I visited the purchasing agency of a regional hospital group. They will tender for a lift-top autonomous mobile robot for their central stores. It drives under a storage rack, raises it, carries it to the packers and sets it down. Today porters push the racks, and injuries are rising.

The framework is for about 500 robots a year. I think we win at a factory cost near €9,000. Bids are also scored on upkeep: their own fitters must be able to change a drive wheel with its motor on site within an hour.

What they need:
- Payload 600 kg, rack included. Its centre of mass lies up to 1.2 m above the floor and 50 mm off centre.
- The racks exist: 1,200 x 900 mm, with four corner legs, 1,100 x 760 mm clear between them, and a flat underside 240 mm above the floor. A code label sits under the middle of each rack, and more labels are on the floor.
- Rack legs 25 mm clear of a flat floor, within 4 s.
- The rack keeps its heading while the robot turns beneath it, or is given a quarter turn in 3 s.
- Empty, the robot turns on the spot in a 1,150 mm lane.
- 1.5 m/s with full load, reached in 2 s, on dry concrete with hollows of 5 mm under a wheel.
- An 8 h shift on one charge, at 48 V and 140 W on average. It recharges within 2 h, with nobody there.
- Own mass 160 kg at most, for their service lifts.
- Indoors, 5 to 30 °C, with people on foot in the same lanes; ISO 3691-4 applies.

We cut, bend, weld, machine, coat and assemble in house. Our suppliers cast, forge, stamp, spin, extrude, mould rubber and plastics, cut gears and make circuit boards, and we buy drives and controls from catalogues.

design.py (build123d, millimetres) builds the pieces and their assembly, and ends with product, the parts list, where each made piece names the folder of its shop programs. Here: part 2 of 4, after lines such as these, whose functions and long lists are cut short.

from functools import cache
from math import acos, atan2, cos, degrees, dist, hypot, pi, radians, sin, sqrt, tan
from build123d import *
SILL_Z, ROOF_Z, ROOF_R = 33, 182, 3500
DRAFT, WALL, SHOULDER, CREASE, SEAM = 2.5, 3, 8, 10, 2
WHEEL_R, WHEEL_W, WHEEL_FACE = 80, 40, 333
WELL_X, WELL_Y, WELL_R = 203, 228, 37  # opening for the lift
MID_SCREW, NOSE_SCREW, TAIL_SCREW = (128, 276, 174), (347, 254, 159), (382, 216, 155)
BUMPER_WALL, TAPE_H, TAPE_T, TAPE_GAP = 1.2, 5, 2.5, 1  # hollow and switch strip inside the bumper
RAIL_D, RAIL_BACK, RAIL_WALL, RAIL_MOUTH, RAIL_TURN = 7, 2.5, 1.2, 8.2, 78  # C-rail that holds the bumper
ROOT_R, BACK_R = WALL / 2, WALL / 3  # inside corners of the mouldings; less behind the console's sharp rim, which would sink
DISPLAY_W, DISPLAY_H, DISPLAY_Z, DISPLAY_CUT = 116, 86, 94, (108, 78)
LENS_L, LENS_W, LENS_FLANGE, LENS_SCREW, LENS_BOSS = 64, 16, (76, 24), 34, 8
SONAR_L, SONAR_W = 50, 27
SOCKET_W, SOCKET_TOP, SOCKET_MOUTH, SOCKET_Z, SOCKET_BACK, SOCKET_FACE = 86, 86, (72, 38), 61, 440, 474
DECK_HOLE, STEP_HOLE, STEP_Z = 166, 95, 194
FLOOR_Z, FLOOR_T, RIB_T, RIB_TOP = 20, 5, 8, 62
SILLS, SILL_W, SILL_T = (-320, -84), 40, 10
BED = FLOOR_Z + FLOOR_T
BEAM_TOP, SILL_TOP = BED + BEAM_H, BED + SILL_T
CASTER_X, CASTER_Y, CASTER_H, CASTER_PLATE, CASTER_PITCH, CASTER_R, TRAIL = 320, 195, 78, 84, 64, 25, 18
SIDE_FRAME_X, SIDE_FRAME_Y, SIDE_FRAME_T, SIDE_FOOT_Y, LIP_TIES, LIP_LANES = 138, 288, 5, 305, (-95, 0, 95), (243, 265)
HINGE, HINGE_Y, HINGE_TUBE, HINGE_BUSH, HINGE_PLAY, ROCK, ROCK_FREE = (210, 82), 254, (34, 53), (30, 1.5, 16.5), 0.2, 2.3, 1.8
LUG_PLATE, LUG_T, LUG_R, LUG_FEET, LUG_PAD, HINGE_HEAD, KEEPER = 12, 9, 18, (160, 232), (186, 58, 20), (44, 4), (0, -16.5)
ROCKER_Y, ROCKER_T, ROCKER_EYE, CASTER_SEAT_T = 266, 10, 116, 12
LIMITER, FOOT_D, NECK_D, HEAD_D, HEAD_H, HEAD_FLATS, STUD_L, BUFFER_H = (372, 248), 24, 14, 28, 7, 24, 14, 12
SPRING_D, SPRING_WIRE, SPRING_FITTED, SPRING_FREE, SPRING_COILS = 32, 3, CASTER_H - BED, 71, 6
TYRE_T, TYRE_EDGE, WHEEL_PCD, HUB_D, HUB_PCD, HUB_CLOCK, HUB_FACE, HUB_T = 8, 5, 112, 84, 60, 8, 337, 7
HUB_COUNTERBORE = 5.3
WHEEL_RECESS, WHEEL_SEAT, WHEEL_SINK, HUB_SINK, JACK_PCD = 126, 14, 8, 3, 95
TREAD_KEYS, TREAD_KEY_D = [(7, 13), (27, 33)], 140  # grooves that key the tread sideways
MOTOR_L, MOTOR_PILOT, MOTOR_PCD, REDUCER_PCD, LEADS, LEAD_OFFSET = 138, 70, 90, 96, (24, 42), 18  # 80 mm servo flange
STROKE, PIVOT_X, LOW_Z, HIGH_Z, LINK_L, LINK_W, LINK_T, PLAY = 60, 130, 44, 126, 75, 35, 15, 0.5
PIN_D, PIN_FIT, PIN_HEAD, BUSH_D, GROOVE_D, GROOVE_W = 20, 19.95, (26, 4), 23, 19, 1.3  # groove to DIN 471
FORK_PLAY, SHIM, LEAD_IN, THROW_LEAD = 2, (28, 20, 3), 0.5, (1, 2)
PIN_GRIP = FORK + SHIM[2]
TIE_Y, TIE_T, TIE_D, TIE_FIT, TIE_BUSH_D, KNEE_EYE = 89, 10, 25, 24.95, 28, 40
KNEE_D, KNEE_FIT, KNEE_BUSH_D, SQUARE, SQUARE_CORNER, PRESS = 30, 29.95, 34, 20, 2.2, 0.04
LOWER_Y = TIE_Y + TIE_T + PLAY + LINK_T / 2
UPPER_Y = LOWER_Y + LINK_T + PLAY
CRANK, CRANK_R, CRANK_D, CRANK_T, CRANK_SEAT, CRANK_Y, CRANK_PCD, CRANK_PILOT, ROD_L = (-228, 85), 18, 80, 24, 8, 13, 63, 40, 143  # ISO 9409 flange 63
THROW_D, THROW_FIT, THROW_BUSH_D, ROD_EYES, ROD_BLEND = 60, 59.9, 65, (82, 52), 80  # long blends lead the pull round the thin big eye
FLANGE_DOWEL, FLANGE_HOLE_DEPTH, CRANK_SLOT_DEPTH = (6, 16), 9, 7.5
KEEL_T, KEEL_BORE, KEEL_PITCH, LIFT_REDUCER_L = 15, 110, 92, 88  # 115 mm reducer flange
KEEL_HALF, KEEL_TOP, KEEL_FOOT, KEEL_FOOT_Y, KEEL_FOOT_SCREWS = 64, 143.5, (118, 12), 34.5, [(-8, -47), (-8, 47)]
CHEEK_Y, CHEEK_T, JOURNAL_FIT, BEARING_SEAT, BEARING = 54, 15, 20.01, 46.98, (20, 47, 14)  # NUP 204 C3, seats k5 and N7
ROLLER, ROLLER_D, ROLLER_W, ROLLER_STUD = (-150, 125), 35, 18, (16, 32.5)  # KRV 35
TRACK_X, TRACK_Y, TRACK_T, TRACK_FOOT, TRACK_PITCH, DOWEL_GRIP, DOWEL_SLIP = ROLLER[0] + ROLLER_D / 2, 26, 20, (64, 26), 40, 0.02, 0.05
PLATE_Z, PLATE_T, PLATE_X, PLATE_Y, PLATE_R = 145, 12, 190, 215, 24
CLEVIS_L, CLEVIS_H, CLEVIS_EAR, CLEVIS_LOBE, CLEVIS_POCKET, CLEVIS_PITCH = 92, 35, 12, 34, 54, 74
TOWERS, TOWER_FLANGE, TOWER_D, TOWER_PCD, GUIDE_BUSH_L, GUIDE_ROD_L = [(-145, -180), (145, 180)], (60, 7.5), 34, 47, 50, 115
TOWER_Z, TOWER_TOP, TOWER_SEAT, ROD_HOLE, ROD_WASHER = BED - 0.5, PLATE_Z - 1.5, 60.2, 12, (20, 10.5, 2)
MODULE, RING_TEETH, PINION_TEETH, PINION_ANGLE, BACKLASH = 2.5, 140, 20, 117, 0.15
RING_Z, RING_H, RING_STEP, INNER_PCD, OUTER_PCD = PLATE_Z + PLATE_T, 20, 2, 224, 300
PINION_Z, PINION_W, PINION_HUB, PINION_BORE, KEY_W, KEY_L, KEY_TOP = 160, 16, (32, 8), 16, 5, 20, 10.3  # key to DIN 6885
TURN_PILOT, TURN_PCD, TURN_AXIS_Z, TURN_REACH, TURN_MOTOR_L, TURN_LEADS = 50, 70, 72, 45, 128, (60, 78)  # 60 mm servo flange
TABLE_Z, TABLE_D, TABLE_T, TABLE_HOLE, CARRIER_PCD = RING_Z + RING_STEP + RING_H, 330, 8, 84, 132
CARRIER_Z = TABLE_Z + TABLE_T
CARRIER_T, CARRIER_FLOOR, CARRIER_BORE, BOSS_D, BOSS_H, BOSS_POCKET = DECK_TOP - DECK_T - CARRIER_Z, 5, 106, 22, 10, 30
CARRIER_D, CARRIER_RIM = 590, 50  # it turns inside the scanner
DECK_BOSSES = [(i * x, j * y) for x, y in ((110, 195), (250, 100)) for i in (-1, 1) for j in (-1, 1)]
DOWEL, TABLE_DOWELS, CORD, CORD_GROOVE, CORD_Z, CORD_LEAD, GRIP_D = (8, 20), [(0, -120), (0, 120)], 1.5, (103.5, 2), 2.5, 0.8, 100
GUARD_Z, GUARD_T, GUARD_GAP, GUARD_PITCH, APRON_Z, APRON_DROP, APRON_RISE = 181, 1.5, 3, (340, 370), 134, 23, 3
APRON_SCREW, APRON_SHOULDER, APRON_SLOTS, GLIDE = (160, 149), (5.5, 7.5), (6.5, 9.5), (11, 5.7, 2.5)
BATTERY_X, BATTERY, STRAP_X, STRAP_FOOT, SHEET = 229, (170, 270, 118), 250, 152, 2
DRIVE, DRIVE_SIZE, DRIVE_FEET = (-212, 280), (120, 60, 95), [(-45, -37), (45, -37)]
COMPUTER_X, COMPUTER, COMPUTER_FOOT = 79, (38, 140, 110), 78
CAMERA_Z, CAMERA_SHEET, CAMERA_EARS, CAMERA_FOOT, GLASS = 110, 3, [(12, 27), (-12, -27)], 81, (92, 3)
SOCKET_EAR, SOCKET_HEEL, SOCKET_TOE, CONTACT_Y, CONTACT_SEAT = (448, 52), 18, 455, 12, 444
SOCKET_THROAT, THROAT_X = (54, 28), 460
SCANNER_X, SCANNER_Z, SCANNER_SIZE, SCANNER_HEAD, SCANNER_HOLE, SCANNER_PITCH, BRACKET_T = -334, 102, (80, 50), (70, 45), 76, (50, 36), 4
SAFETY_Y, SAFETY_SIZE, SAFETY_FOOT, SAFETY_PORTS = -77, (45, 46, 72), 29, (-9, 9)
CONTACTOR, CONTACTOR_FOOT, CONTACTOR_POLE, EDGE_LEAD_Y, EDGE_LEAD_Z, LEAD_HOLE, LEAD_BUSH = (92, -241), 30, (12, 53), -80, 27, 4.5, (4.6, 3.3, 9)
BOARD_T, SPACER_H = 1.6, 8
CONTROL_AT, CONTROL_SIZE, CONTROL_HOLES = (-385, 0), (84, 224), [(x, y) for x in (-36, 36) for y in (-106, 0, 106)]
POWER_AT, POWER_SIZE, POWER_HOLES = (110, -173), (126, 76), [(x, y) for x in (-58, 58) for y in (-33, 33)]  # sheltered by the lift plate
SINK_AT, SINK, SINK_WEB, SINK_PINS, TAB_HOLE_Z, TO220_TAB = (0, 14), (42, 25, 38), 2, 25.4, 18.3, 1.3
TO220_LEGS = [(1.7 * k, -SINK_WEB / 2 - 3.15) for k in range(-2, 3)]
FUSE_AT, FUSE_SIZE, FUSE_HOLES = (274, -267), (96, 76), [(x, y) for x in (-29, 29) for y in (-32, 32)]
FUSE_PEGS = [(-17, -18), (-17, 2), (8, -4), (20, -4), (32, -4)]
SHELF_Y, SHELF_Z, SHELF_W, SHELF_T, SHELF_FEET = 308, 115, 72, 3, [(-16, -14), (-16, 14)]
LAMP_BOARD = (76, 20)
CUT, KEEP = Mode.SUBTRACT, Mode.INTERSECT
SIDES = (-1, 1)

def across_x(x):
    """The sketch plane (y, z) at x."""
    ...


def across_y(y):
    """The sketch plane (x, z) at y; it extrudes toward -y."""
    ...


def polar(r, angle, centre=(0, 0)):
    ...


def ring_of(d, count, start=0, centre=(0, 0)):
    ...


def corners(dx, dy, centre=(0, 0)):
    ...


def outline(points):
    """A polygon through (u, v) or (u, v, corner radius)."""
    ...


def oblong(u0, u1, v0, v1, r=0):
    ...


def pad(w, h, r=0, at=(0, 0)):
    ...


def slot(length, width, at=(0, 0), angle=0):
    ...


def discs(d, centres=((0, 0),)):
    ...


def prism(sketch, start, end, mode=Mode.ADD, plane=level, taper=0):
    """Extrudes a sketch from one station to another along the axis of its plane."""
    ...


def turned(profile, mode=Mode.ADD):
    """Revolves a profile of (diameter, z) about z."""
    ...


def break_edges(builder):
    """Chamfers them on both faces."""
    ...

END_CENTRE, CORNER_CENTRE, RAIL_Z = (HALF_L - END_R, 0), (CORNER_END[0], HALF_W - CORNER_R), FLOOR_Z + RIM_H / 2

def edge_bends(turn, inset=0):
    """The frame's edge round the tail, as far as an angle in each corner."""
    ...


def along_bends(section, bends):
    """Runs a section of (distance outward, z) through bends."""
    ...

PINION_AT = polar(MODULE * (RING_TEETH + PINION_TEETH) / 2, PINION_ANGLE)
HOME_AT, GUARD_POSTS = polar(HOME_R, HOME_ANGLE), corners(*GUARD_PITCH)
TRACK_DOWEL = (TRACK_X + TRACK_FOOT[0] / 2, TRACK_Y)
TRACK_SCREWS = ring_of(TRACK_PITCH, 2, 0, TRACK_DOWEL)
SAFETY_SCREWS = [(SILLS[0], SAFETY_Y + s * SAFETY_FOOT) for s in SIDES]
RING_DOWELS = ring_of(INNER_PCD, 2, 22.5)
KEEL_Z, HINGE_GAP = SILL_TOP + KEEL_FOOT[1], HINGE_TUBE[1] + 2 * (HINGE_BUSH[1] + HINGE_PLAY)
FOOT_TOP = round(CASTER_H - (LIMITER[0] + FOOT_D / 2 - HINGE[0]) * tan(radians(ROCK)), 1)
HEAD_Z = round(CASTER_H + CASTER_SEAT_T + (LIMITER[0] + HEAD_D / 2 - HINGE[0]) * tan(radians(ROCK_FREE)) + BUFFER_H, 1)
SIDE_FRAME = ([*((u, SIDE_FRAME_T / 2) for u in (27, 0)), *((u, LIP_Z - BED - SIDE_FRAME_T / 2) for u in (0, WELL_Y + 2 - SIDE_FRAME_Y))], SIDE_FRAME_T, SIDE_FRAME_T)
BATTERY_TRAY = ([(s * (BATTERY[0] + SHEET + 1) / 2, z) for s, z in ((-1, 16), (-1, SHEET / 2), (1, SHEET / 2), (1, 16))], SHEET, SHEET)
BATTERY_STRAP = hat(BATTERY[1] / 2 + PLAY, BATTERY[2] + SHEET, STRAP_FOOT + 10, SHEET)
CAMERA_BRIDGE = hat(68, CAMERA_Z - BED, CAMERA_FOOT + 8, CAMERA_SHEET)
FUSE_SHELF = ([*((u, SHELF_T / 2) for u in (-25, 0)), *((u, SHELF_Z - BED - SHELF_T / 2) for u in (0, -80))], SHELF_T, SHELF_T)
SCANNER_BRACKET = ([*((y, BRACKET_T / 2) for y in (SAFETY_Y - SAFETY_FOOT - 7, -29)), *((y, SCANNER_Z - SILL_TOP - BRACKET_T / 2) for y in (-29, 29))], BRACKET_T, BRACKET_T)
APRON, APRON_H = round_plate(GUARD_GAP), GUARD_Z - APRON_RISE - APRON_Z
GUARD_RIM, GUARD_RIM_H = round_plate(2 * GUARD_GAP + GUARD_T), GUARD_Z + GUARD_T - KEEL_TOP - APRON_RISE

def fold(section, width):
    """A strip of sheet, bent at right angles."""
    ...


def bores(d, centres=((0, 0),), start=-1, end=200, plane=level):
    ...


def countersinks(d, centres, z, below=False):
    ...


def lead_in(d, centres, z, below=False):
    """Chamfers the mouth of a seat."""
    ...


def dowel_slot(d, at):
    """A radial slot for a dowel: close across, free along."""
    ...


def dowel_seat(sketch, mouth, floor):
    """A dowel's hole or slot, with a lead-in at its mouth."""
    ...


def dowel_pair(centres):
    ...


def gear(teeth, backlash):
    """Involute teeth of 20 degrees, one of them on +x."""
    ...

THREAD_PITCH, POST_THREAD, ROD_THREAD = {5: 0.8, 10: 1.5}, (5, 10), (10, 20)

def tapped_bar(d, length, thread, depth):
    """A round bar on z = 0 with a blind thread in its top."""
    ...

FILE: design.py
def make_side_frame():
    with BuildPart() as p:
        fold(SIDE_FRAME, 2 * SIDE_FRAME_X)
        prism(oblong(-113, 113, -20, 122, 12), -5, 40, CUT, across_x)
        bores(5.5, [(SIDE_FOOT_Y - SIDE_FRAME_Y, s * MID_SCREW[0]) for s in SIDES], end=10)
        bores(5, [(MID_SCREW[1] - SIDE_FRAME_Y, s * MID_SCREW[0]) for s in SIDES], start=100)
        for lane in LIP_LANES:
            for x in LIP_TIES:
                for s in SIDES:
                    prism(slot(9, 4, (lane - SIDE_FRAME_Y + s * 5, x), 90), 100, 200, CUT)
    return p.part


def make_battery_tray():
    with BuildPart() as p:
        fold(BATTERY_TRAY, BATTERY[1] - 40)
        prism(pad(120, 170, 15), -1, 10, CUT)
    return p.part


def make_battery_strap():
    with BuildPart() as p:
        fold(BATTERY_STRAP, 30)
        bores(5.5, [(s * STRAP_FOOT, 0) for s in SIDES])
    return p.part


def make_camera_bridge():
    with BuildPart() as p:
        fold(CAMERA_BRIDGE, 44)
        bores(5.5, [(s * CAMERA_FOOT, 0) for s in SIDES])
        bores(3, corners(2 * CAMERA_EARS[0][1], 2 * CAMERA_EARS[0][0]))
    return p.part


def make_fuse_shelf():
    with BuildPart() as p:
        fold(FUSE_SHELF, SHELF_W)
        bores(5.5, SHELF_FEET, end=10)
        bores(12, SHELF_FEET, start=50)  # lets the screws and their key through
        bores(3, [(-FUSE_AT[1] - y - SHELF_Y, x) for x, y in FUSE_HOLES], start=50)
    return p.part


def make_scanner_bracket():
    """Its foot is as wide as the sill, and its shelf reaches forward over the control board."""
    ahead, half = SILLS[0] - SCANNER_X, SILL_W / 2
    reach = ahead + SCANNER_PITCH[0] / 2 + 7
    with BuildPart() as p:
        fold(SCANNER_BRACKET, 2 * reach)
        prism(outline([(-half, -1), (half, -1), (half, 26, 6), (reach, 52, 6), (reach, 80), (-half, 80)]), -150, 150, KEEP, across_x)
        bores(5.5, [(y, 0) for _, y in SAFETY_SCREWS])
        bores(4.5, corners(*SCANNER_PITCH[::-1], (0, ahead)))
    return p.part


# ---------------------------------------------------------------- rockers and wheels
def make_rocker_arm(stock=0):
    axle, r, end, low, high, back = (0, WHEEL_R), ROCKER_EYE / 2, CASTER_X + CASTER_PLATE / 2, BEAM_TOP + 6, CASTER_H + CASTER_SEAT_T + 6, HINGE[1] + 27
    with BuildPart() as p:
        prism(outline([axle, (30, 38), (110, low, 60), (end - 70, low, 60), (end, CASTER_H - 6, 4), (end, high, 4), (HINGE[0] + 60, high, 60), (HINGE[0] + 10, back, 60), (110, back, 80),
                       polar(r, 74, axle)]), 0, ROCKER_T)
        prism(discs(ROCKER_EYE, [axle]), 0, ROCKER_T)
        bores(MOTOR_PILOT - stock, [axle])
        bores(6, ring_of(MOTOR_PCD, 4, 45, axle))
        bores(6.6, ring_of(REDUCER_PCD, 4, 0, axle))
        bores(HINGE_TUBE[0] + 0.2, [HINGE])
    return p.part


def make_hinge_tube():
    d, length = HINGE_TUBE
    with BuildPart() as p:
        turned([(BUSH_D, 0.5), (BUSH_D + 1, 0), (d, 0), (d, length), (BUSH_D + 1, length), (BUSH_D, length - 0.5)])
    return p.part


def make_hinge_bush():
    """ISO 3547, flanged; the flange's back lies at z = 0."""
    d, t, length = HINGE_BUSH
    with BuildPart() as p:
        turned([(PIN_D, t, 1), (d, t), (d, 0), (BUSH_D + PRESS, 0), (BUSH_D + PRESS, t - length), (PIN_D, t - length)])
    return p.part


def make_caster_seat():
    """It butts against the arm and the hinge tube."""
    x0, x1, y0, nose, tube_end = CASTER_X - CASTER_PLATE / 2, CASTER_X + CASTER_PLATE / 2, CASTER_Y - CASTER_PLATE / 2, HINGE[0] + HINGE_TUBE[0] / 2, HINGE_Y - HINGE_TUBE[1] / 2 + 3
    lobe_x, lobe_y = LIMITER[0] + SPRING_D / 2 + 1, LIMITER[1] - SPRING_D / 2 - 2
    with BuildPart() as p:
        prism(outline([(nose, tube_end), (nose + 24, tube_end, 12), (x0 - 4, y0, 12), (x1, y0, 8), (x1, lobe_y, 6), (lobe_x, lobe_y, 14), (lobe_x, ROCKER_Y, 14), (nose, ROCKER_Y)]), 0, CASTER_SEAT_T)
        bores(8, corners(CASTER_PITCH, CASTER_PITCH, (CASTER_X, CASTER_Y)))
        bores(NECK_D + 5, [LIMITER])
    return p.part


NECK_L = HEAD_Z - FOOT_TOP
LIMITER_POST = [(8, -STUD_L), (10, 1 - STUD_L), (10, 0), (NECK_D, 0), (NECK_D, NECK_L), (HEAD_D - 1, NECK_L), (HEAD_D, NECK_L + 0.5), (HEAD_D, NECK_L + HEAD_H)]
RELIEF = {10: (7.7, 3), 6: (4.4, 2)}


def make_limiter_post():
    d, w = RELIEF[10]
    with BuildPart() as p:
        turned([(0, -STUD_L), *LIMITER_POST[:2], (10, -w), (d, -w), (d, 0), *LIMITER_POST[3:], (0, NECK_L + HEAD_H)])
        prism(pad(HEAD_D + 2, HEAD_FLATS), -STUD_L, 100, KEEP)
    return p.part


def sleeve(outer, inner, length):
    with BuildPart() as p:
        turned([(inner, 0), (outer, 0), (outer, length), (inner, length)])
    return p.part


def wrapped_bush(seat, bore, length):
    """ISO 3547: the shell comes chamfered, and larger than its H7 seat."""
    end = [(bore, 0.3), (bore + 0.6, 0), (seat - 0.4, 0), (seat + PRESS, 0.6)]
    with BuildPart() as p:
        turned(end + [(d, length - z) for d, z in end[::-1]])
    return p.part


def make_rocker_spring():
    return sleeve(SPRING_D, SPRING_D - 2 * SPRING_WIRE, SPRING_FITTED)


CORE_D = 2 * (WHEEL_R - TYRE_T)
WHEEL_RIM = [(CORE_D, 0), *(p for a, b in TREAD_KEYS for p in ((CORE_D, a), (TREAD_KEY_D, a), (TREAD_KEY_D, b), (CORE_D, b))), (CORE_D, WHEEL_W)]
WHEEL_BORE = [(WHEEL_RECESS + 2, 0), (WHEEL_RECESS, 1), (WHEEL_RECESS, WHEEL_SEAT), (HUB_D + 2, WHEEL_SEAT), (HUB_D, WHEEL_SEAT + 1), (HUB_D, WHEEL_W)]
WHEEL_HOLES, JACK_HOLES = ring_of(WHEEL_PCD, 8), ring_of(JACK_PCD, 2, 60 + HUB_CLOCK)
HUB_SCREWS, HUB_HOLES = ring_of(HUB_PCD, 12, HUB_CLOCK + 15), ring_of(HUB_PCD, 6, HUB_CLOCK)
HUB_DISC = [(HUB_D - 8, HUB_T), (HUB_D - 1, HUB_T - 3.5), (HUB_D - 1, 0)]


def make_wheel():
    with BuildPart() as p:
        turned([*WHEEL_BORE, *WHEEL_RIM[::-1]])
        bores(5.5, WHEEL_HOLES)
        bores(10, WHEEL_HOLES, WHEEL_W - WHEEL_SINK)
        bores(3, JACK_HOLES, WHEEL_W - 6)
    return p.part


def make_tyre():
    with BuildPart() as p:
        turned([(2 * WHEEL_R - 1, 0, TYRE_EDGE), (2 * WHEEL_R, WHEEL_W / 2), (2 * WHEEL_R - 1, WHEEL_W, TYRE_EDGE), *WHEEL_RIM[::-1]])
    return p.part


def make_hub_disc():
    with BuildPart() as p:
        turned([(0, HUB_T), *HUB_DISC, (0, 0)])
        bores(2.9, HUB_SCREWS + HUB_HOLES)
        bores(HUB_COUNTERBORE, HUB_SCREWS, HUB_T - HUB_SINK)
    return p.part


# ---------------------------------------------------------------- lift
def make_upper_link():
    with BuildPart() as p:
        prism(slot(LINK_L + LINK_W, LINK_W, (LINK_L / 2, 0)), 0, LINK_T)
        bores(BUSH_D, [(0, 0), (LINK_L, 0)])
        lead_in(BUSH_D, [(0, 0), (LINK_L, 0)], LINK_T)
    return p.part


SQUARE_HOLE = sorted((p for a, b in ((0, 2), (2, 0)) for p in corners(SQUARE - a * SQUARE_CORNER, SQUARE - b * SQUARE_CORNER)), key=lambda p: atan2(p[1], p[0]))


def make_lower_link(broached=True):
    with BuildPart() as p:
        prism(slot(LINK_L + LINK_W, LINK_W, (LINK_L / 2, 0)), 0, LINK_T)
        prism(discs(KNEE_EYE, [(LINK_L, 0)]), 0, LINK_T)
        bores(BUSH_D)
        lead_in(BUSH_D, [(0, 0)], LINK_T)
        prism(Pos(LINK_L, 0) * (outline(SQUARE_HOLE) if broached else discs(SQUARE - 0.5)), 0, LINK_T, CUT)
    return p.part


def eye_bar(length, shank, eyes, blend=20):
    with BuildSketch() as s:
        add(oblong(0, length, -shank / 2, shank / 2))
        for x, d in zip((0, length), eyes):
            add(discs(d, [(x, 0)]))
        fillet([v for v in s.vertices() if abs(abs(v.Y) - shank / 2) < 0.01], blend)
    return s.sketch


def make_tie_rod(stock=0):
    with BuildPart() as p:
        prism(eye_bar(2 * PIVOT_X, 22, (KNEE_EYE, KNEE_EYE)), 0, TIE_T)
        bores(TIE_BUSH_D - stock, [(0, 0), (2 * PIVOT_X, 0)])
        if not stock:
            lead_in(TIE_BUSH_D, [(0, 0), (2 * PIVOT_X, 0)], TIE_T)
    return p.part


def make_crank_rod(stock=0):
    with BuildPart() as p:
        prism(eye_bar(ROD_L, 22, ROD_EYES, ROD_BLEND), 0, LINK_T)
        for d, x in ((THROW_BUSH_D, 0), (KNEE_BUSH_D, ROD_L)):
            bores(d - stock, [(x, 0)])
            if not stock:
                lead_in(d, [(x, 0)], LINK_T)
    return p.part


def pin_end(z, d=PIN_FIT):
    """The end of a 20 mm pin whose circlip bears at z."""
    return [(d, z), (GROOVE_D, z), (GROOVE_D, z + GROOVE_W), (PIN_FIT, z + GROOVE_W), (PIN_FIT, z + 3), (PIN_FIT - 1.6, z + 3.8)]


THROW_END, JOURNAL_Z, SQUARE_Y = CRANK_T + PLAY + LINK_T, CHEEK_Y + PLAY - CRANK_Y, LOWER_Y - LINK_T / 2
PIN_CLIP, KNEE_CLIP, CRANK_CLIP = PIN_GRIP + 0.2, UPPER_Y + LINK_T / 2 + 0.2, JOURNAL_Z + BEARING[2]
PIVOT_PIN = [(PIN_HEAD[0], -PIN_HEAD[1]), (PIN_HEAD[0], 0), (PIN_D + PRESS, 0), (PIN_D + PRESS, RIB_T - 2), (PIN_FIT, RIB_T - 1), *pin_end(PIN_CLIP)]
HINGE_FORK = HINGE_GAP + 2 * LUG_T
HINGE_PIN = [(PIN_FIT - 2, -HINGE_FORK - 2), (PIN_FIT, -HINGE_FORK), (PIN_FIT, 0), (HINGE_HEAD[0], 0), HINGE_HEAD]
KNEE_SHAFT = [(KNEE_FIT, TIE_Y - 2 * PLAY - LEAD_IN), (KNEE_FIT - 2 * LEAD_IN, TIE_Y - 2 * PLAY), (TIE_FIT, TIE_Y - 2 * PLAY), (TIE_FIT, SQUARE_Y + LINK_T - 1),
              (TIE_FIT - 2, SQUARE_Y + LINK_T), (PIN_FIT, SQUARE_Y + LINK_T), *pin_end(KNEE_CLIP)]
CRANK_SCREWS, CRANK_DOWEL = [polar(CRANK_PCD / 2, a) for a in (-45, 0, 45, 135, 180, 225)], (0, CRANK_PCD / 2)
JOURNAL = [(JOURNAL_FIT, THROW_END), *pin_end(CRANK_CLIP, JOURNAL_FIT)]
CRANK_HUB = [(CRANK_PILOT - 1, -3), (CRANK_PILOT - 0.04, -2.5), (CRANK_PILOT - 0.04, 0), (CRANK_D - 1, 0), (CRANK_D, 0.5), (CRANK_D, CRANK_T)]


def make_pivot_pin():
    with BuildPart() as p:
        turned([(0, PIVOT_PIN[0][1]), *PIVOT_PIN, (0, PIVOT_PIN[-1][1])])
    return p.part


def make_hinge_pin():
    """A slip fit; one screw through its flange keeps it in and stops it turning."""
    with BuildPart() as p:
        turned([(0, HINGE_PIN[0][1]), *HINGE_PIN, (0, HINGE_PIN[-1][1])])
        bores(5.5, [KEEPER])
    return p.part


def make_knee_shaft():
    half = [*KNEE_SHAFT, (0, KNEE_SHAFT[-1][1])]
    with BuildPart() as p:
        turned(half + [(d, -z) for d, z in half[::-1]])
        for s in SIDES:
            prism(discs(KNEE_EYE) - pad(SQUARE + PRESS, SQUARE + PRESS), s * SQUARE_Y, s * (SQUARE_Y + LINK_T), CUT)
    return p.part


def make_crank():
    """Flange, eccentric and outboard journal in one. The pilot centres it, and a slot slips over the dowel in the reducer's flange."""
    with BuildPart() as p:
        turned([(0, CRANK_HUB[0][1]), *CRANK_HUB, (0, CRANK_T)])
        prism(discs(THROW_FIT, [(CRANK_R, 0)]), CRANK_T, THROW_END - THROW_LEAD[1])
        prism(discs(THROW_FIT, [(CRANK_R, 0)]), THROW_END - THROW_LEAD[1], THROW_END, taper=degrees(atan2(*THROW_LEAD)))  # leads into the rod's bush
        prism(discs(2 * CRANK_D) - discs(CRANK_D), CRANK_T, CRANK_T + PLAY, CUT)
        turned([(0, THROW_END), *JOURNAL, (0, JOURNAL[-1][1])])
        bores(6.6, CRANK_SCREWS)
        bores(11, CRANK_SCREWS, CRANK_SEAT)
        dowel_seat(dowel_slot(FLANGE_DOWEL[0], CRANK_DOWEL), 0, CRANK_SLOT_DEPTH)
    return p.part


def make_thrust_post(stock=0):
    """Its front edge is the roller's track, and its top lies under the lift plate."""
    front, rear, top, tip = TRACK_X - stock, TRACK_X + TRACK_FOOT[0], PLATE_Z + stock, ROLLER[1] - STROKE - 5
    with BuildPart() as p:
        prism(outline([(front, top), (front, tip, 2), (TRACK_X + 8, tip, 2), (TRACK_X + 36, PLATE_Z - TRACK_FOOT[1], 12), (rear, PLATE_Z - TRACK_FOOT[1], 3), (rear, top)]), 0, TRACK_T)
        if not stock:
            for (x, _), d, depth in [(TRACK_DOWEL, 10 - DOWEL_GRIP, 14.3), *((at, *step) for at in TRACK_SCREWS for step in ((8, 16), (6.8, 19)))]:
                bores(d, [(x, TRACK_T / 2)], top, top - depth, across_y)
            prism(discs(9.7, [(TRACK_DOWEL[0], TRACK_T / 2)]), top - 14.3, top - 17.1, CUT, across_y, taper=59)
    return p.part


def make_clevis():
    """It hangs under the lift plate; z points down from its foot."""
    with BuildPart() as p:
        prism(pad(CLEVIS_L, PIN_GRIP), 0, CLEVIS_EAR)
        prism(pad(CLEVIS_LOBE, PIN_GRIP), 0, CLEVIS_H)
        prism(pad(CLEVIS_POCKET, LINK_T + 2 * PLAY, 6.5), 0, CLEVIS_H, CUT)
        bores(8, [(s * CLEVIS_PITCH / 2, 0) for s in SIDES])
        with Locations(Plane((0, PIN_GRIP / 2, PLATE_Z - HIGH_Z), (1, 0, 0), (0, 1, 0))):
            CounterSinkHole(PIN_D / 2, PIN_D / 2 + LEAD_IN, counter_sink_angle=90)
    return p.part


CLEVISES = corners(2 * PIVOT_X, 2 * UPPER_Y)
CLEVIS_SCREWS = [(x + s * CLEVIS_PITCH / 2, y) for x, y in CLEVISES for s in SIDES]
TURN_SCREWS = ring_of(TURN_PCD, 4, 45, PINION_AT)


def make_lift_plate(stock=0):
    with BuildPart() as p:
        prism(pad(2 * PLATE_X, 2 * PLATE_Y, PLATE_R), 0, PLATE_T)
        bores(130)
        bores(TURN_PILOT - stock, [PINION_AT])
        bores(8, ring_of(INNER_PCD, 8))
        bores(4, GUARD_POSTS)
        bores(10, [TRACK_DOWEL])
        countersinks(9, TRACK_SCREWS + CLEVIS_SCREWS, PLATE_T)
        bores(ROD_HOLE, TOWERS)
        countersinks(5.5, TURN_SCREWS, PLATE_T)
        if not stock:
            dowel_seat(dowel_pair(RING_DOWELS), PLATE_T, 0)
            bores(8, [HOME_AT])
            for end in SIDES:
                for d, depth in ((4, 9), (3.3, 10.6)):
                    bores(d, [(s * APRON_SCREW[0], APRON_SCREW[1] - PLATE_Z) for s in SIDES], end * PLATE_X, end * (PLATE_X - depth), across_x)
    return p.part


TOWER_H = TOWER_TOP - TOWER_Z
TOWER = [(TOWER_D - 1, TOWER_H), (TOWER_D, TOWER_H - 0.5), (TOWER_D, TOWER_FLANGE[1] + 1.5), (TOWER_D + 3, TOWER_FLANGE[1]), TOWER_FLANGE, (TOWER_FLANGE[0], 0)]
TOWER_BORE = [(BUSH_D + 1, TOWER_H), (BUSH_D, TOWER_H - 1), (BUSH_D, TOWER_H - GUIDE_BUSH_L - 1), (21, TOWER_H - GUIDE_BUSH_L - 2)]


def make_guide_tower():
    with BuildPart() as p:
        turned([*TOWER, (21, 0), *TOWER_BORE[::-1]])
        bores(5.5, ring_of(TOWER_PCD, 4, 45))
    return p.part


def make_guide_rod():
    return tapped_bar(PIN_FIT, GUIDE_ROD_L, *ROD_THREAD)


# ---------------------------------------------------------------- turntable
def make_pinion():
    with BuildPart() as p:
        prism(gear(PINION_TEETH, BACKLASH), 0, PINION_W)
        prism(discs(PINION_HUB[0]), 0, -PINION_HUB[1])
        bores(PINION_BORE, start=-PINION_HUB[1])
        prism(oblong(0, KEY_TOP, -KEY_W / 2, KEY_W / 2), -PINION_HUB[1], PINION_W, CUT)
    return p.part


def make_turntable(blank=False):
    with BuildPart() as p:
        prism(discs(TABLE_D), 0, TABLE_T)
        bores(TABLE_HOLE)
        bores(50, ring_of(224, 8, 22.5))
        bores(12, [HOME_AT])  # mark for the home sensor
        bores(5, ring_of(CARRIER_PCD, 8, 22.5))
        bores(DOWEL[0] - DOWEL_GRIP, TABLE_DOWELS)
        if not blank:
            break_edges(p)
        countersinks(9, ring_of(OUTER_PCD, 8), TABLE_T)
    return p.part


def make_deck_carrier(blank=False):
    with BuildSketch() as windows:
        add(discs(CARRIER_D - 2 * CARRIER_RIM))
        add(pad(CARRIER_D, 356), mode=KEEP)
        add(discs(TABLE_D), mode=CUT)
        for angle in (0, 32, 90, 148):
            Rectangle(900, 42 if angle != 90 else 110, rotation=angle, mode=CUT)
        fillet(windows.vertices().filter_by(lambda v: abs(hypot(v.X, v.Y) - TABLE_D / 2) < 0.01), 10)
    with BuildPart() as p:
        prism(discs(CARRIER_D) & pad(CARRIER_D + 2, 2 * PLATE_Y), 0, CARRIER_T)
        fillet(p.edges().filter_by(Axis.Z).filter_by(lambda e: abs(e.center().Y) > 1), 40)
        prism(windows.sketch, 0, CARRIER_T, CUT)
        bores(52, ring_of(248, 10))
        bores(CARRIER_BORE - 2 * blank)
        if not blank:
            bores(DECK_HOLE, start=CARRIER_FLOOR)
            prism(discs(CARRIER_BORE), CARRIER_FLOOR - CORD_LEAD, CARRIER_FLOOR, CUT, taper=-45)
            dowel_seat(dowel_pair(TABLE_DOWELS), 0, CARRIER_T)
            countersinks(5.5, ring_of(CARRIER_PCD, 8, 22.5), CARRIER_FLOOR)
            countersinks(5.5, DECK_BOSSES, 0, below=True)
            bores(BOSS_POCKET, DECK_BOSSES, CARRIER_T - BOSS_H)
    return p.part


def make_deck_boss():
    return sleeve(BOSS_D, 5, BOSS_H)


CORD_SIDES = [CORD_Z + s * CORD_GROOVE[1] / 2 for s in SIDES]
CENTRE_RING = [(CARRIER_BORE - 1, 0.3), (CARRIER_BORE - 0.2, 0.7), (CARRIER_BORE - 0.2, CARRIER_FLOOR), (DECK_HOLE - 1, CARRIER_FLOOR), (DECK_HOLE - 1, STEP_Z - CARRIER_Z)]
FINGER_GRIP = [(GRIP_D, CENTRE_RING[0][1]), (GRIP_D, CARRIER_FLOOR), (STEP_HOLE, CARRIER_FLOOR), (STEP_HOLE, CENTRE_RING[-1][1])]

def make_centre_ring():
    """Only an O-ring holds it. Fingers hook under the lip of its bore and pull it off the deck's screws."""
    with BuildPart() as p:
        turned([*CENTRE_RING, *FINGER_GRIP[::-1]])
        prism(discs(DECK_HOLE) - discs(CORD_GROOVE[0]), *CORD_SIDES, CUT)
    return p.part


def make_o_ring():
    with BuildPart() as p:
        Torus((CORD_GROOVE[0] + CORD) / 2 - 0.06, CORD / 2)
    return p.part


def make_gear_guard():
    gap = 2 * GUARD_GAP + GUARD_T
    with BuildPart() as p:
        prism(pad(2 * (PLATE_X + gap), 2 * (PLATE_Y + gap), PLATE_R + gap), 0, GUARD_T)
        bores(TABLE_D + 6)
        bores(5, GUARD_POSTS)
    return p.part


def make_guard_rim():
    with BuildPart() as p:
        fold(GUARD_RIM, GUARD_RIM_H)
        for s in SIDES:
            prism(slot(21, 16, (s * APRON_SCREW[0], -GUARD_RIM_H / 2), 90), -WELL_X, 0, CUT)  # clears the aprons' screws
    return p.part


def apron(front):
    """It slides between the lift plate and the guard's rim, on the shoulders of two screws in the plate's edge."""
    middle, width = APRON_Z + APRON_H / 2, APRON_SLOTS[front]
    low, high = (APRON_SCREW[1] - middle + v for v in (-APRON_RISE - APRON_SHOULDER[0], APRON_DROP + APRON_SHOULDER[0] / 2))
    with BuildPart() as p:
        fold(APRON, APRON_H)
        for s in SIDES:
            prism(pad(width, high - low, 2, (s * APRON_SCREW[0], (low + high) / 2)), -WELL_X, 0, CUT)
        if front:
            prism(oblong(-18, CHEEK_Y + 4, -APRON_H, KEEL_TOP - middle, 2), -WELL_X, 0, CUT)  # sits on the keel, clears the crank rod, and rises 5 mm over the roof at most
    return p.part


def make_front_apron():
    return apron(True)


def make_rear_apron():
    return apron(False)


# ---------------------------------------------------------------- lamps, socket and boards
LENS_H, LENS_T = 5, 2


def make_lens():
    with BuildPart() as p:
        prism(slot(*LENS_FLANGE), -LENS_T, 0)
        prism(slot(LENS_L, LENS_W), 0, LENS_H, taper=5)
        fillet(p.faces().sort_by(Axis.Z)[-1].edges(), 2)
        prism(slot(LENS_L - 2 * LENS_T, LENS_W - 2 * LENS_T), -LENS_T, LENS_H - LENS_T, CUT, taper=5)
        bosses = [(s * LENS_SCREW, 0) for s in SIDES]
        prism(discs(5, bosses), -LENS_T, -LENS_BOSS, taper=1.5)
        bores(1.7, bosses, -LENS_BOSS, -LENS_T)
    return p.part


def socket_face():
    half = SOCKET_W / 2
    return outline([(-half, SILL_Z + PLAY), (half, SILL_Z + PLAY), (half, SOCKET_TOP, 4), (-half, SOCKET_TOP, 4)])


def socket_mouth(mode):
    """A funnel, then a straight guide that centres the plug before it meets the contacts."""
    floor = [v - 0.5 for v in SOCKET_THROAT]
    loft([across_x(x) * pad(*size, 3, (0, SOCKET_Z)) for x, size in ((SOCKET_FACE, SOCKET_MOUTH), (THROAT_X, SOCKET_THROAT), (CONTACT_SEAT, floor))], ruled=True, mode=mode)


def make_charge_socket():
    half, back, (ear_x, ear_y) = SOCKET_W / 2 - PLAY, SOCKET_FACE - 4, SOCKET_EAR
    with BuildPart() as leg:
        prism(oblong(half - 3.5, half, SILL_Z + 1, SOCKET_Z + 12), back, ear_x - SOCKET_HEEL, plane=across_x, taper=0.6)
        prism(outline([(half - 3.3, BED), (ear_y + 8, BED), (ear_y + 8, BED + 3.05), (half - 0.2, BED + 3.05, ROOT_R), (half - 0.2, SILL_Z + 3), (half - 3.3, SILL_Z + 3)]),
              SOCKET_TOE, ear_x - SOCKET_HEEL, plane=across_x, taper=0.6)
        prism(outline([(ear_x - SOCKET_HEEL, BED), (back, BED), (back, SOCKET_Z + 10), (ear_x - SOCKET_HEEL, SILL_Z + 8)]), 100, 0, KEEP, across_y)
        bores(5.5, [SOCKET_EAR])
    with BuildPart() as p:
        prism(socket_face(), back, SOCKET_FACE, plane=across_x)
        chamfer(p.faces().sort_by(Axis.X)[-1].edges(), 1.5)
        loft([across_x(x) * pad(w + more, h + more, 6, (0, SOCKET_Z)) for x, (w, h), more in
              ((back, SOCKET_MOUTH, 2.5), (THROAT_X - 1, SOCKET_THROAT, 6), (SOCKET_BACK, SOCKET_THROAT, 5))], ruled=True)
        fillet(p.faces().filter_by(Axis.X).sort_by(Axis.X)[1].inner_wires()[0].edges(), ROOT_R)
        socket_mouth(CUT)
        for x, r in ((CONTACT_SEAT, ROOT_R), (SOCKET_BACK, ROOT_R + WALL)):
            fillet(p.edges().filter_by_position(Axis.X, x - 0.1, x + 0.1), r)
        add(leg.part)
        mirror(leg.part, Plane.XZ)
        bores(6.4, [(s * CONTACT_Y, SOCKET_Z) for s in SIDES], SOCKET_BACK, CONTACT_SEAT, across_x)
    return p.part


CONTACT = [(4.6, -18), (6, -17.3), (6, 0), (10, 0), (10, 11), (7, 13)]


def make_charge_contact():
    d, w = RELIEF[6]
    with BuildPart() as p:
        turned([(0, CONTACT[0][1]), *CONTACT[:2], (6, -w), (d, -w), (d, 0), *CONTACT[3:], (0, CONTACT[-1][1])])
    return p.part


def board(size, d, holes):
    with BuildPart() as p:
        prism(pad(*size), 0, BOARD_T)
        bores(d, holes)
    return p.part


def make_control_board():
    return board(CONTROL_SIZE, 3.2, CONTROL_HOLES)


def make_power_board():
    with BuildPart() as p:
        add(board(POWER_SIZE, 3.2, POWER_HOLES))
        bores(2.5, ring_of(SINK_PINS, 2, 0, SINK_AT))
        bores(1.1, [(SINK_AT[0] + x, SINK_AT[1] + y) for x, y in TO220_LEGS])
    return p.part


def make_fuse_board():
    with BuildPart() as p:
        add(board(FUSE_SIZE, 3.2, FUSE_HOLES))
        bores(2.4, FUSE_PEGS)
    return p.part


def make_lamp_board():
    return board(LAMP_BOARD, 2.7, [(s * LENS_SCREW, 0) for s in SIDES])


# ---------------------------------------------------------------- bought drives: z runs along the output, from the mounting face
SHAFT_KEYS = {19: (6, 12), 14: (5, 9)}  # DIN 6885: width, and the top from the axis


def servo_case(size, length, pilot, pcd, hole, shaft, leads, offset):
    with BuildPart() as p:
        prism(pad(size, size, 5), 0, 34 - length)
        prism(pad(size - 4, size - 4, 12), 0, -length)  # brake and encoder cap
        chamfer(p.faces().sort_by(Axis.Z)[0].edges(), 3)
        for x, y in ring_of(pcd + 11, 4, 45):
            prism(pad(19, 19, 5, (x, y)), -8, -length, CUT)
        prism(discs(pilot - 0.04), 0, 3)
        bores(hole, ring_of(pcd, 4, 45), -9)
        turned([(0, 4), (shaft + 0.1, 4), (shaft + 0.1, -14), (size * 0.55 + 1, -14), (size * 0.55 + 1, 55 - length), (shaft + 0.1, 55 - length), (shaft + 0.1, 12 - length), (0, 12 - length)])
        prism(discs(12, [(offset, -z) for z in leads]), size / 2 - 8, size / 2 + 6, plane=across_x)
    return p.part


def servo_rotor(size, length, shaft, reach):
    with BuildPart() as p:
        turned([(0, reach), (shaft - 1, reach), (shaft, reach - 0.5), (shaft, -14.2), (size * 0.55, -14.2), (size * 0.55, 55.2 - length), (shaft, 55.2 - length), (shaft, 13 - length), (0, 13 - length)])
        width, top = SHAFT_KEYS[shaft]
        prism(slot(reach - 15, width, (0, reach / 2 + 5.5), 90), 0, top, plane=across_x)
    return p.part


def make_servo():
    return servo_case(80, MOTOR_L, MOTOR_PILOT, MOTOR_PCD, 6.6, 19, LEADS, LEAD_OFFSET)


def make_servo_rotor():
    return servo_rotor(80, MOTOR_L, 19, 35)


def make_turn_servo():
    return servo_case(60, TURN_MOTOR_L, TURN_PILOT, TURN_PCD, 5.5, 14, TURN_LEADS, 0)


def make_turn_rotor():
    return servo_rotor(60, TURN_MOTOR_L, 14, 30)


def input_hub(shaft, reach, end):
    """A reducer's keyed input hub and sun shaft, measured from the motor's face."""
    with BuildPart() as p:
        turned([(shaft, 12), (shaft + 13, 12), (shaft + 13, reach + 3), (12, reach + 3), (12, end), (0, end), (0, reach + 1), (shaft, reach + 1)])
        width, top = SHAFT_KEYS[shaft]
        prism(oblong(0, top + 0.3, -width / 2, width / 2), 11, reach, CUT)
    return p.part


def make_wheel_reducer():
    with BuildPart() as p:
        turned([(26, -6), (MOTOR_PILOT - 1, -6), (MOTOR_PILOT - 0.04, -5.5), (MOTOR_PILOT - 0.04, 0), (110, 0), (110, 15), (64, 15), (64, 22), (72, 22), (72, 44), (32.2, 44), (32.2, 1.8), (26, 1.8)])
        bores(6, ring_of(REDUCER_PCD, 4), end=13)
    return p.part


FLANGE_Z, CAP_Z = WHEEL_FACE - WHEEL_W + WHEEL_SEAT - ROCKER_Y - ROCKER_T, HUB_FACE - HUB_T - ROCKER_Y - ROCKER_T


def make_wheel_hub():
    with BuildPart() as p:
        turned([(64.1, 18), (124, 18), (124, FLANGE_Z - 1), (122, FLANGE_Z), (HUB_D - 0.05, FLANGE_Z), (HUB_D - 0.05, CAP_Z - 1), (HUB_D - 2, CAP_Z), (0, CAP_Z), (0, 44.2), (72.1, 44.2), (72.1, 21.8), (64.1, 21.8)])
        bores(5, WHEEL_HOLES)
        bores(2.5, HUB_SCREWS, CAP_Z - 6)
    return p.part


def make_wheel_sun():
    return input_hub(19, 35, 54)


def make_lift_reducer():
    back = -LIFT_REDUCER_L
    with BuildPart() as p:
        prism(pad(115, 115, 10), 0, -12)
        turned([(0, 9), (KEEL_BORE - 2, 9), (KEEL_BORE - 0.04, 8), (KEEL_BORE - 0.04, -1), (108, -1), (108, -63), (102, -66), (0, -66)])
        prism(pad(80, 80, 5), -66, back)
        turned([(0, 10), (80.1, 10), (80.1, -4), (90.1, -4), (90.1, -30), (32.2, -30), (32.2, back + 11.8), (26, back + 11.8), (26, back + 4), (MOTOR_PILOT, back + 4), (MOTOR_PILOT, back), (0, back)], CUT)
        bores(9, corners(KEEL_PITCH, KEEL_PITCH), -13)
        bores(6, ring_of(MOTOR_PCD, 4, 45), back, back + 12)
    return p.part


def make_lift_flange():
    with BuildPart() as p:
        turned([(0, -29.8), (90, -29.8), (90, -4.2), (80, -4.2), (80, CRANK_Y), (CRANK_PILOT + 1.6, CRANK_Y), (CRANK_PILOT, CRANK_Y - 0.8), (CRANK_PILOT, CRANK_Y - 4), (0, CRANK_Y - 4)])
        bores(6, ring_of(CRANK_PCD, 8, 90)[1:], CRANK_Y - 12)
        bores(FLANGE_DOWEL[0], [CRANK_DOWEL], CRANK_Y - FLANGE_HOLE_DEPTH)
    return p.part


def make_lift_sun():
    return input_hub(19, 35, LIFT_REDUCER_L - 30)


TURN_INPUT = Plane((-TURN_REACH, 0, TURN_AXIS_Z - PLATE_Z), (0, -1, 0), (1, 0, 0))


def make_turn_reducer():
    z = TURN_AXIS_Z - PLATE_Z
    with BuildPart() as room:
        turned([(0, 0), (TURN_PILOT, 0), (TURN_PILOT, 4), (20, 4), (20, 11.8), (27.2, 11.8), (27.2, 33.2), (12.2, 33.2), (12.2, 40), (0, 40)])
    with BuildPart() as p:
        prism(pad(62, 62, 5), 0, -8)
        prism(discs(TURN_PILOT - 0.04), 0, 5)
        prism(discs(60), 0, z + 20)
        prism(oblong(-TURN_REACH, 31, -31, 31, 2), z - 31, z + 31)
        turned([(0, 6), (22.1, 6), (22.1, -10), (44.1, -10), (44.1, -36), (16.1, -36), (16.1, z - 15), (0, z - 15)], CUT)
        add(TURN_INPUT * room.part, mode=CUT)
        bores(5, ring_of(TURN_PCD, 4, 45), -9)
        bores(5, ring_of(TURN_PCD, 4, 45, (0, z)), -TURN_REACH, 11 - TURN_REACH, across_x)
    return p.part


def key_shape():
    return slot(KEY_L, KEY_W, (0, PINION_Z - PLATE_Z + (PINION_W - PINION_HUB[1]) / 2 - 0.5), 90)


def make_turn_shaft():
    seat, low = PINION_Z - PINION_HUB[1] - PLATE_Z, TURN_AXIS_Z - PLATE_Z - 14
    top, d = PINION_Z - PLATE_Z + PINION_W - 0.5, PINION_BORE - 0.03
    with BuildPart() as p:
        turned([(0, low), (16, low), (16, -35.8), (44, -35.8), (44, -10.2), (22, -10.2), (22, seat), (d, seat), (d, top - 0.5), (d - 1, top), (5, top), (5, top - 12), (0, top - 12)])
        prism(key_shape(), 5, 10, CUT, across_x)
    return p.part


def make_key():
    with BuildPart() as p:
        prism(key_shape(), 5, 5 + KEY_W, plane=across_x)
    return p.part


def make_turn_input():
    return input_hub(14, 30, 36)


def make_inner_ring():
    with BuildPart() as p:
        turned([(200, 0), (258, 0), (258, 7), (266, 11), (258, 15), (258, RING_H), (200, RING_H)])
        bores(9, ring_of(INNER_PCD, 8))
        bores(14.5, ring_of(INNER_PCD, 8), 9)
        bores(DOWEL[0] - DOWEL_GRIP, RING_DOWELS)
    return p.part


def make_geared_ring():
    with BuildPart() as p:
        prism(Rot(0, 0, PINION_ANGLE + 180 / RING_TEETH) * gear(RING_TEETH, BACKLASH), RING_STEP, RING_STEP + RING_H)
        turned([(0, 0), (260, 0), (260, 7.9), (266.2, 11), (260, 14.1), (260, 30), (0, 30)], CUT)
        bores(8, ring_of(OUTER_PCD, 8))
    return p.part


def make_bearing_inner():
    bore, _, w = BEARING
    with BuildPart() as p:
        turned([(bore, 0), (29, 0), (29, 2.5), (41.48, 2.5), (41.48, w - 2.5), (29, w - 2.5), (29, w), (bore, w)])
    return p.part


def make_bearing_outer():
    _, d, w = BEARING
    with BuildPart() as p:
        turned([(d, 0), (39, 0), (39, 2.45), (41.5, 2.45), (41.5, w - 2.45), (39, w - 2.45), (39, w), (d, w)])
    return p.part


def make_roller_stud():
    d, length = ROLLER_STUD
    with BuildPart() as p:
        turned([(0, -length), (d, -length), (d, 0), (27.6, 0), (27.6, 2.5), (20, 2.5), (20, 17.1), (27.6, 17.1), (27.6, 19.6), (0, 19.6)])
        prism(hexagon(8), -length, 6 - length, CUT)
    return p.part


def make_thrust_roller():
    with BuildPart() as p:
        turned([(ROLLER_D, 0.8), (28, 0.8), (28, 2.55), (20.04, 2.55), (20.04, 17.05), (28, 17.05), (28, 0.8 + ROLLER_W), (ROLLER_D, 0.8 + ROLLER_W)])
    return p.part


def make_caster_plate():
    with BuildPart() as p:
        prism(pad(CASTER_PLATE, CASTER_PLATE, 8), CASTER_H - 6, CASTER_H)
        turned([(0, CASTER_H - 5), (30, CASTER_H - 5), (30, 68), (46, 68), (46, 62), (0, 62)])
        bores(9, corners(CASTER_PITCH, CASTER_PITCH))
    return p.part


def make_caster_fork():
    with BuildPart() as p:
        turned([(0, 56), (58, 56), (62, 58), (62, 71.8), (30.1, 71.8), (30.1, 68.1), (46.1, 68.1), (46.1, 61.95), (0, 61.95)])
        prism(outline([(-22, 57), (TRAIL - 9, CASTER_R - 11, 6), (TRAIL + 12, CASTER_R - 11, 8), (26, 57)]), 5, -5, plane=across_y)
        bores(10.1, [(TRAIL, CASTER_R)], 6, -6, across_y)
    return p.part


def make_caster_wheels():
    half = [(10, 5.2), (20, 5.2), (20, 6), (2 * CASTER_R, 6, 2), (2 * CASTER_R, 24, 2), (34, 24), (32, 22), (14, 22), (14, 24), (0, 24)]
    with BuildPart() as p:
        turned(half + [(d, -z, *r) for d, z, *r in half[::-1]])
    return p.part


# ---------------------------------------------------------------- bought electrics
BATTERY_PORTS = {"data": (-30, 91, 16, 12), "main": (6, 91, 42, 22), "charge": (55, 91, 24, 14)}
DRIVE_PORTS, DRIVE_TOPS = {"power": (-4, 80), "encoder": (-21, 80)}, (-16, 6)


def make_battery():
    with BuildPart() as p:
        prism(pad(*BATTERY[:2], 6), 0, BATTERY[2])
        chamfer(p.edges().filter_by(Plane.XY), 2.5)
        prism(pad(24, 110, 8, (25, 0)), BATTERY[2] - 14, BATTERY[2], CUT)  # hand grip
        for x, z, w, h in BATTERY_PORTS.values():
            prism(pad(w, h, 2, (x, z)), 1 - BATTERY[1] / 2, -BATTERY[1] / 2 - 2, plane=across_y)
    return p.part


def make_servo_drive():
    length, width, height = DRIVE_SIZE
    with BuildPart() as p:
        prism(pad(length, width, 3), 0, height)
        prism(oblong(-length / 2, length / 2, -44, 0, 3), 0, 3)
        for x in range(-48, 49, 12):
            prism(pad(7, 20, at=(x, width / 2)), 3, height, CUT)  # heat sink
        for y, z in DRIVE_PORTS.values():
            prism(pad(13, 18, 1, (y, z)), -length / 2 - 2, length / 2 + 2, plane=across_x)
        for y in DRIVE_TOPS:
            prism(pad(20, 12, 1, (0, y)), height, height + 2)
        bores(5.5, DRIVE_FEET)
    return p.part


def make_computer():
    with BuildPart() as p:
        prism(pad(*COMPUTER[:2], 3), 0, COMPUTER[2])
        prism(pad(COMPUTER[0] - 8, 2 * COMPUTER_FOOT + 14, 3), 0, 3)
        for x in (-12, -4, 4, 12):
            prism(pad(4, COMPUTER[1], at=(x, 0)), COMPUTER[2] - 4, COMPUTER[2], CUT)
        bores(5.5, [(0, s * COMPUTER_FOOT) for s in SIDES])
    return p.part


def make_contactor():
    x, z = CONTACTOR_POLE
    with BuildPart() as p:
        prism(pad(46, 38, 6), 0, z - 3)
        prism(slot(2 * CONTACTOR_FOOT + 14, 16), 0, 3)
        bores(5.5, ring_of(2 * CONTACTOR_FOOT, 2))
        prism(discs(11, ring_of(2 * x, 2)), z - 3, z)
        bores(5, ring_of(2 * x, 2), z - 10)
    return p.part


def make_safety_controller():
    with BuildPart() as p:
        prism(pad(*SAFETY_SIZE[:2], 3), 0, SAFETY_SIZE[2])
        prism(pad(20, 2 * SAFETY_FOOT + 14, 3), 0, 3)
        for x in SAFETY_PORTS:
            prism(pad(11, 34, 1, (x, 0)), SAFETY_SIZE[2], SAFETY_SIZE[2] + 2)
        bores(5.5, ring_of(2 * SAFETY_FOOT, 2, 90))
    return p.part


def make_heat_sink():
    width, depth, height = SINK
    with BuildPart() as p:
        prism(pad(width, SINK_WEB), 1, height + 1)
        for x in (s * (width / 2 - 0.6 - 3.8 * k) for s in SIDES for k in range(4)):
            prism(pad(1.2, depth, at=(x, 0)), 1, height + 1)
        prism(discs(4, ring_of(SINK_PINS, 2)), 0, height + 1)  # collars keep the fins off the tracks
        prism(discs(2.3, ring_of(SINK_PINS, 2)), 0, -4)
        bores(3.2, [(0, TAB_HOLE_Z)], 5, -5, across_y)
    return p.part


def make_regulator():
    """TO-220 with five legs, where it stands against its sink."""
    back = -SINK_WEB / 2
    with BuildPart() as p:
        prism(oblong(-5, 5, back - TO220_TAB, back), 6, TAB_HOLE_Z + 2.8)
        prism(oblong(-5, 5, back - 4.5, back), 6, 15)
        for at in TO220_LEGS:
            prism(pad(0.9, 0.4, at=at), -3, 6)
        bores(3.8, [(0, TAB_HOLE_Z)], 5, -5, across_y)
    return p.part


def make_camera():
    with BuildPart() as p:
        prism(pad(42, 42, 4), 0, 30)
        turned([(0, 30), (38, 30), (38, 35), (24, 35), (24, 44), (18, 44), (16, 42), (0, 42)])  # ring light and lens
        for x, y in CAMERA_EARS:
            prism(slot(20, 9, (x, y * 0.8), 90), 0, 3)
        bores(3.4, CAMERA_EARS)
        prism(discs(8, [(0, 15)]), 20, 25, plane=across_y)
    return p.part


def round_bar(d, length):
    with BuildPart() as p:
        prism(discs(d), 0, length)
    return p.part


def make_display():
    with BuildPart() as p:
        prism(pad(DISPLAY_W, DISPLAY_H, 3), 0, 7)
        chamfer(p.faces().sort_by(Axis.Z)[-1].edges(), 1)
        prism(pad(88, 54), 6.2, 7, CUT)
        prism(pad(*DISPLAY_CUT, 2), 0, -22)
        for s in SIDES:
            u = DISPLAY_CUT[0] / 2
            prism(outline([(s * (u - 1), -WALL - 0.1), (s * (u + 0.9), -WALL - 0.1), (s * (u - 1), -14)]), 10, -10, plane=across_y)  # spring clips
    return p.part


def panel_switch(head):
    """A switch for a 16 mm panel hole (IEC 60947-5-1), the panel's face at z = 0."""
    turned([(0, -25), (14, -25), (14, -12), (16, -12), (16, 0), *head])


def make_stop_button():
    with BuildPart() as p:
        panel_switch([(22, 0), (22, 7), (20, 9), (10.2, 9), (10.2, -8), (0, -8)])
    return p.part


def make_stop_head():
    with BuildPart() as p:
        turned([(0, -4), (10, -4), (10, 12), (25, 12, 1), (25, 20, 1), (22, 22), (21, 29, 3), (0, 30)])
    return p.part


def make_ring_button():
    with BuildPart() as p:
        panel_switch([(20, 0), (20, 3), (18, 5), (14, 5), (14, 4), (11, 4), (11, 5.5, 0.5), (0, 5.5)])
    return p.part


def make_push_button():
    with BuildPart() as p:
        panel_switch([(21, 0), (21, 5), (19, 7), (15, 7), (15, 5), (14, 5), (14, 7.5, 1), (0, 7.5)])
    return p.part


def make_selector():
    with BuildPart() as p:
        panel_switch([(22, 0), (22, 8), (18, 10), (17, 13), (0, 13)])
        prism(slot(18, 6, angle=60), 12, 23, taper=4)
    return p.part


def make_sonar():
    with BuildPart() as p:
        prism(slot(SONAR_L, SONAR_W), -12, 3.5)
        fillet(p.faces().sort_by(Axis.Z)[-1].edges(), 1.5)
        prism(pad(24, SONAR_W + 8, 3), -2, 0)
        bores(15, [(s * 10.5, 0) for s in SIDES], 2.8)
    return p.part


def make_scanner():
    (size, height), (d, head) = SCANNER_SIZE, SCANNER_HEAD
    with BuildPart() as p:
        prism(pad(size, size, 5), 0, height)
        turned([(0, height), (d, height), (d, height + 14), (d - 8, height + head, 3), (0, height + head)])
        bores(4, corners(*SCANNER_PITCH), end=8)
    return p.part


def make_aerial():
    with BuildPart() as p:
        turned([(0, -13), (12, -13), (12, 0), (36, 0), (36, 2), (31, 4), (30, 26), (32, 27), (32, 34, 3), (0, 34)])
        prism(pad(38, 38, 4), 0, 2)
    return p.part


def make_edge_switch():
    return along_bends(pad(TAPE_T, TAPE_H, at=(RAIL_BACK - RAIL_D + TAPE_T / 2, RAIL_Z)), edge_bends(RAIL_TURN - 1))


def make_tie_mount():
    with BuildPart() as p:
        prism(pad(16, 16, 2), 0, 1.5)
        prism(pad(10, 5), 0, 5)
        prism(pad(5, 6), 1.5, 3.5, CUT)
    return p.part


# ---------------------------------------------------------------- standard parts
def hexagon(flats):
    return outline(ring_of(flats / cos(radians(30)), 6))


# Head diameter, head height and key size
HEADS = {"ISO4762": {2.5: (4.5, 2.5, 2), 5: (8.5, 5, 4), 6: (10, 6, 5), 8: (13, 8, 6), 10: (16, 10, 8)},
         "ISO7380": {3: (5.7, 1.65, 2), 4: (7.6, 2.2, 2.5), 5: (9.5, 2.75, 3), 8: (14, 4.4, 5)},
         "ISO10642": {3: (6.7, 1.85, 2), 5: (11.2, 3.1, 3), 8: (17.9, 4.95, 5)}, "TAPPING": {2.2: (4.2, 1.8, 1.5)}}


@cache
def screw(name):
    kind, size = name.split()
    d, length = map(float, size.lstrip("M").split("x"))
    head, high, key = HEADS[kind][d]
    crown = {"ISO4762": [(d, 0), (head, 0), (head, 0.9 * high), (0.9 * head, high)], "ISO10642": [(d, -high), (head, 0)]}
    crown = crown.get(kind, [(d, 0), (head, 0), (head, 0.15 * high), (0.8 * head, 0.65 * high), (1.25 * key, high)])
    top = crown[-1][1]
    with BuildPart() as p:
        turned([(0, -length), (0.8 * d, -length), (d, 0.1 * d - length), *crown, (0, top)])
        prism(hexagon(key), top - 0.55 * high, top, CUT)
    return p.part


@cache
def nut(d, flats, high):
    with BuildPart() as p:
        prism(hexagon(flats), 0, high)
        bores(d)
    return p.part


@cache
def spacer(d, flats, length, stud):
    with BuildPart() as p:
        prism(hexagon(flats), 0, length)
        prism(discs(d), 0, -stud)
        bores(d, start=length - 2 * d)
    return p.part


def make_apron_screw():
    d, length = APRON_SHOULDER
    with BuildPart() as p:
        turned([(0, -6), (3.2, -6), (4, -5.6), (4, 0), (d, 0), (d, length), (11, length), (11, length + 2, 0.6), (0, length + 2)])
        prism(hexagon(2.5), length, length + 2, CUT)
    return p.part


def make_circlip():
    with BuildPart() as p:
        prism(discs(23.4, [(-0.4, 0)]), 0, 1.2)
        prism(pad(4.5, 11, 1.5, (11.2, 0)), 0, 1.2)
        bores(GROOVE_D)
        prism(oblong(0, 15, -1, 1), 0, 2, CUT)
        bores(2, [(11.3, s * 3.2) for s in SIDES])
    return p.part


# ---------------------------------------------------------------- where the copies go
def facing(at, z, x=None):
    return Plane(at, x or ((0, 1, 0) if z[0] else (1, 0, 0)), z).location


def on(place, points, z=0, flip=False):
    return [place * Pos(x, y, z) * Rot(180 * flip, 0, 0) for x, y in points]


def spanning(a, b, y, t):
    """The place of a flat link of thickness t, centred on y, from the point a toward the point b in x and z."""
    return facing((a[0], y + t / 2, a[1]), (0, -1, 0), (b[0] - a[0], 0, b[1] - a[1]))


def copies(shape, places):
    return [place * shape for place in places]


def named(piece, first, last=None):
    """Copies 1 to first, or first to last."""
    return [f"{piece}-{k}" for k in (range(first, last + 1) if last else range(1, first + 1))]


def tapped(d, points, z0, z1, male=False, pitch=None, place=Location()):
    pitch = pitch or {2.5: 0.45, 3: 0.5, 4: 0.7, 5: 0.8, 6: 1, 8: 1.25, 10: 1.5}[d]
    return [{"male": male, "d": d, "pitch": pitch, "from": (place * Pos(x, y, z0)).position, "to": (place * Pos(x, y, z1)).position} for x, y in points]


HERE, ENDS, AXIS = Location(), [Rot(0, 0, 180), Location()], [(0, 0)]
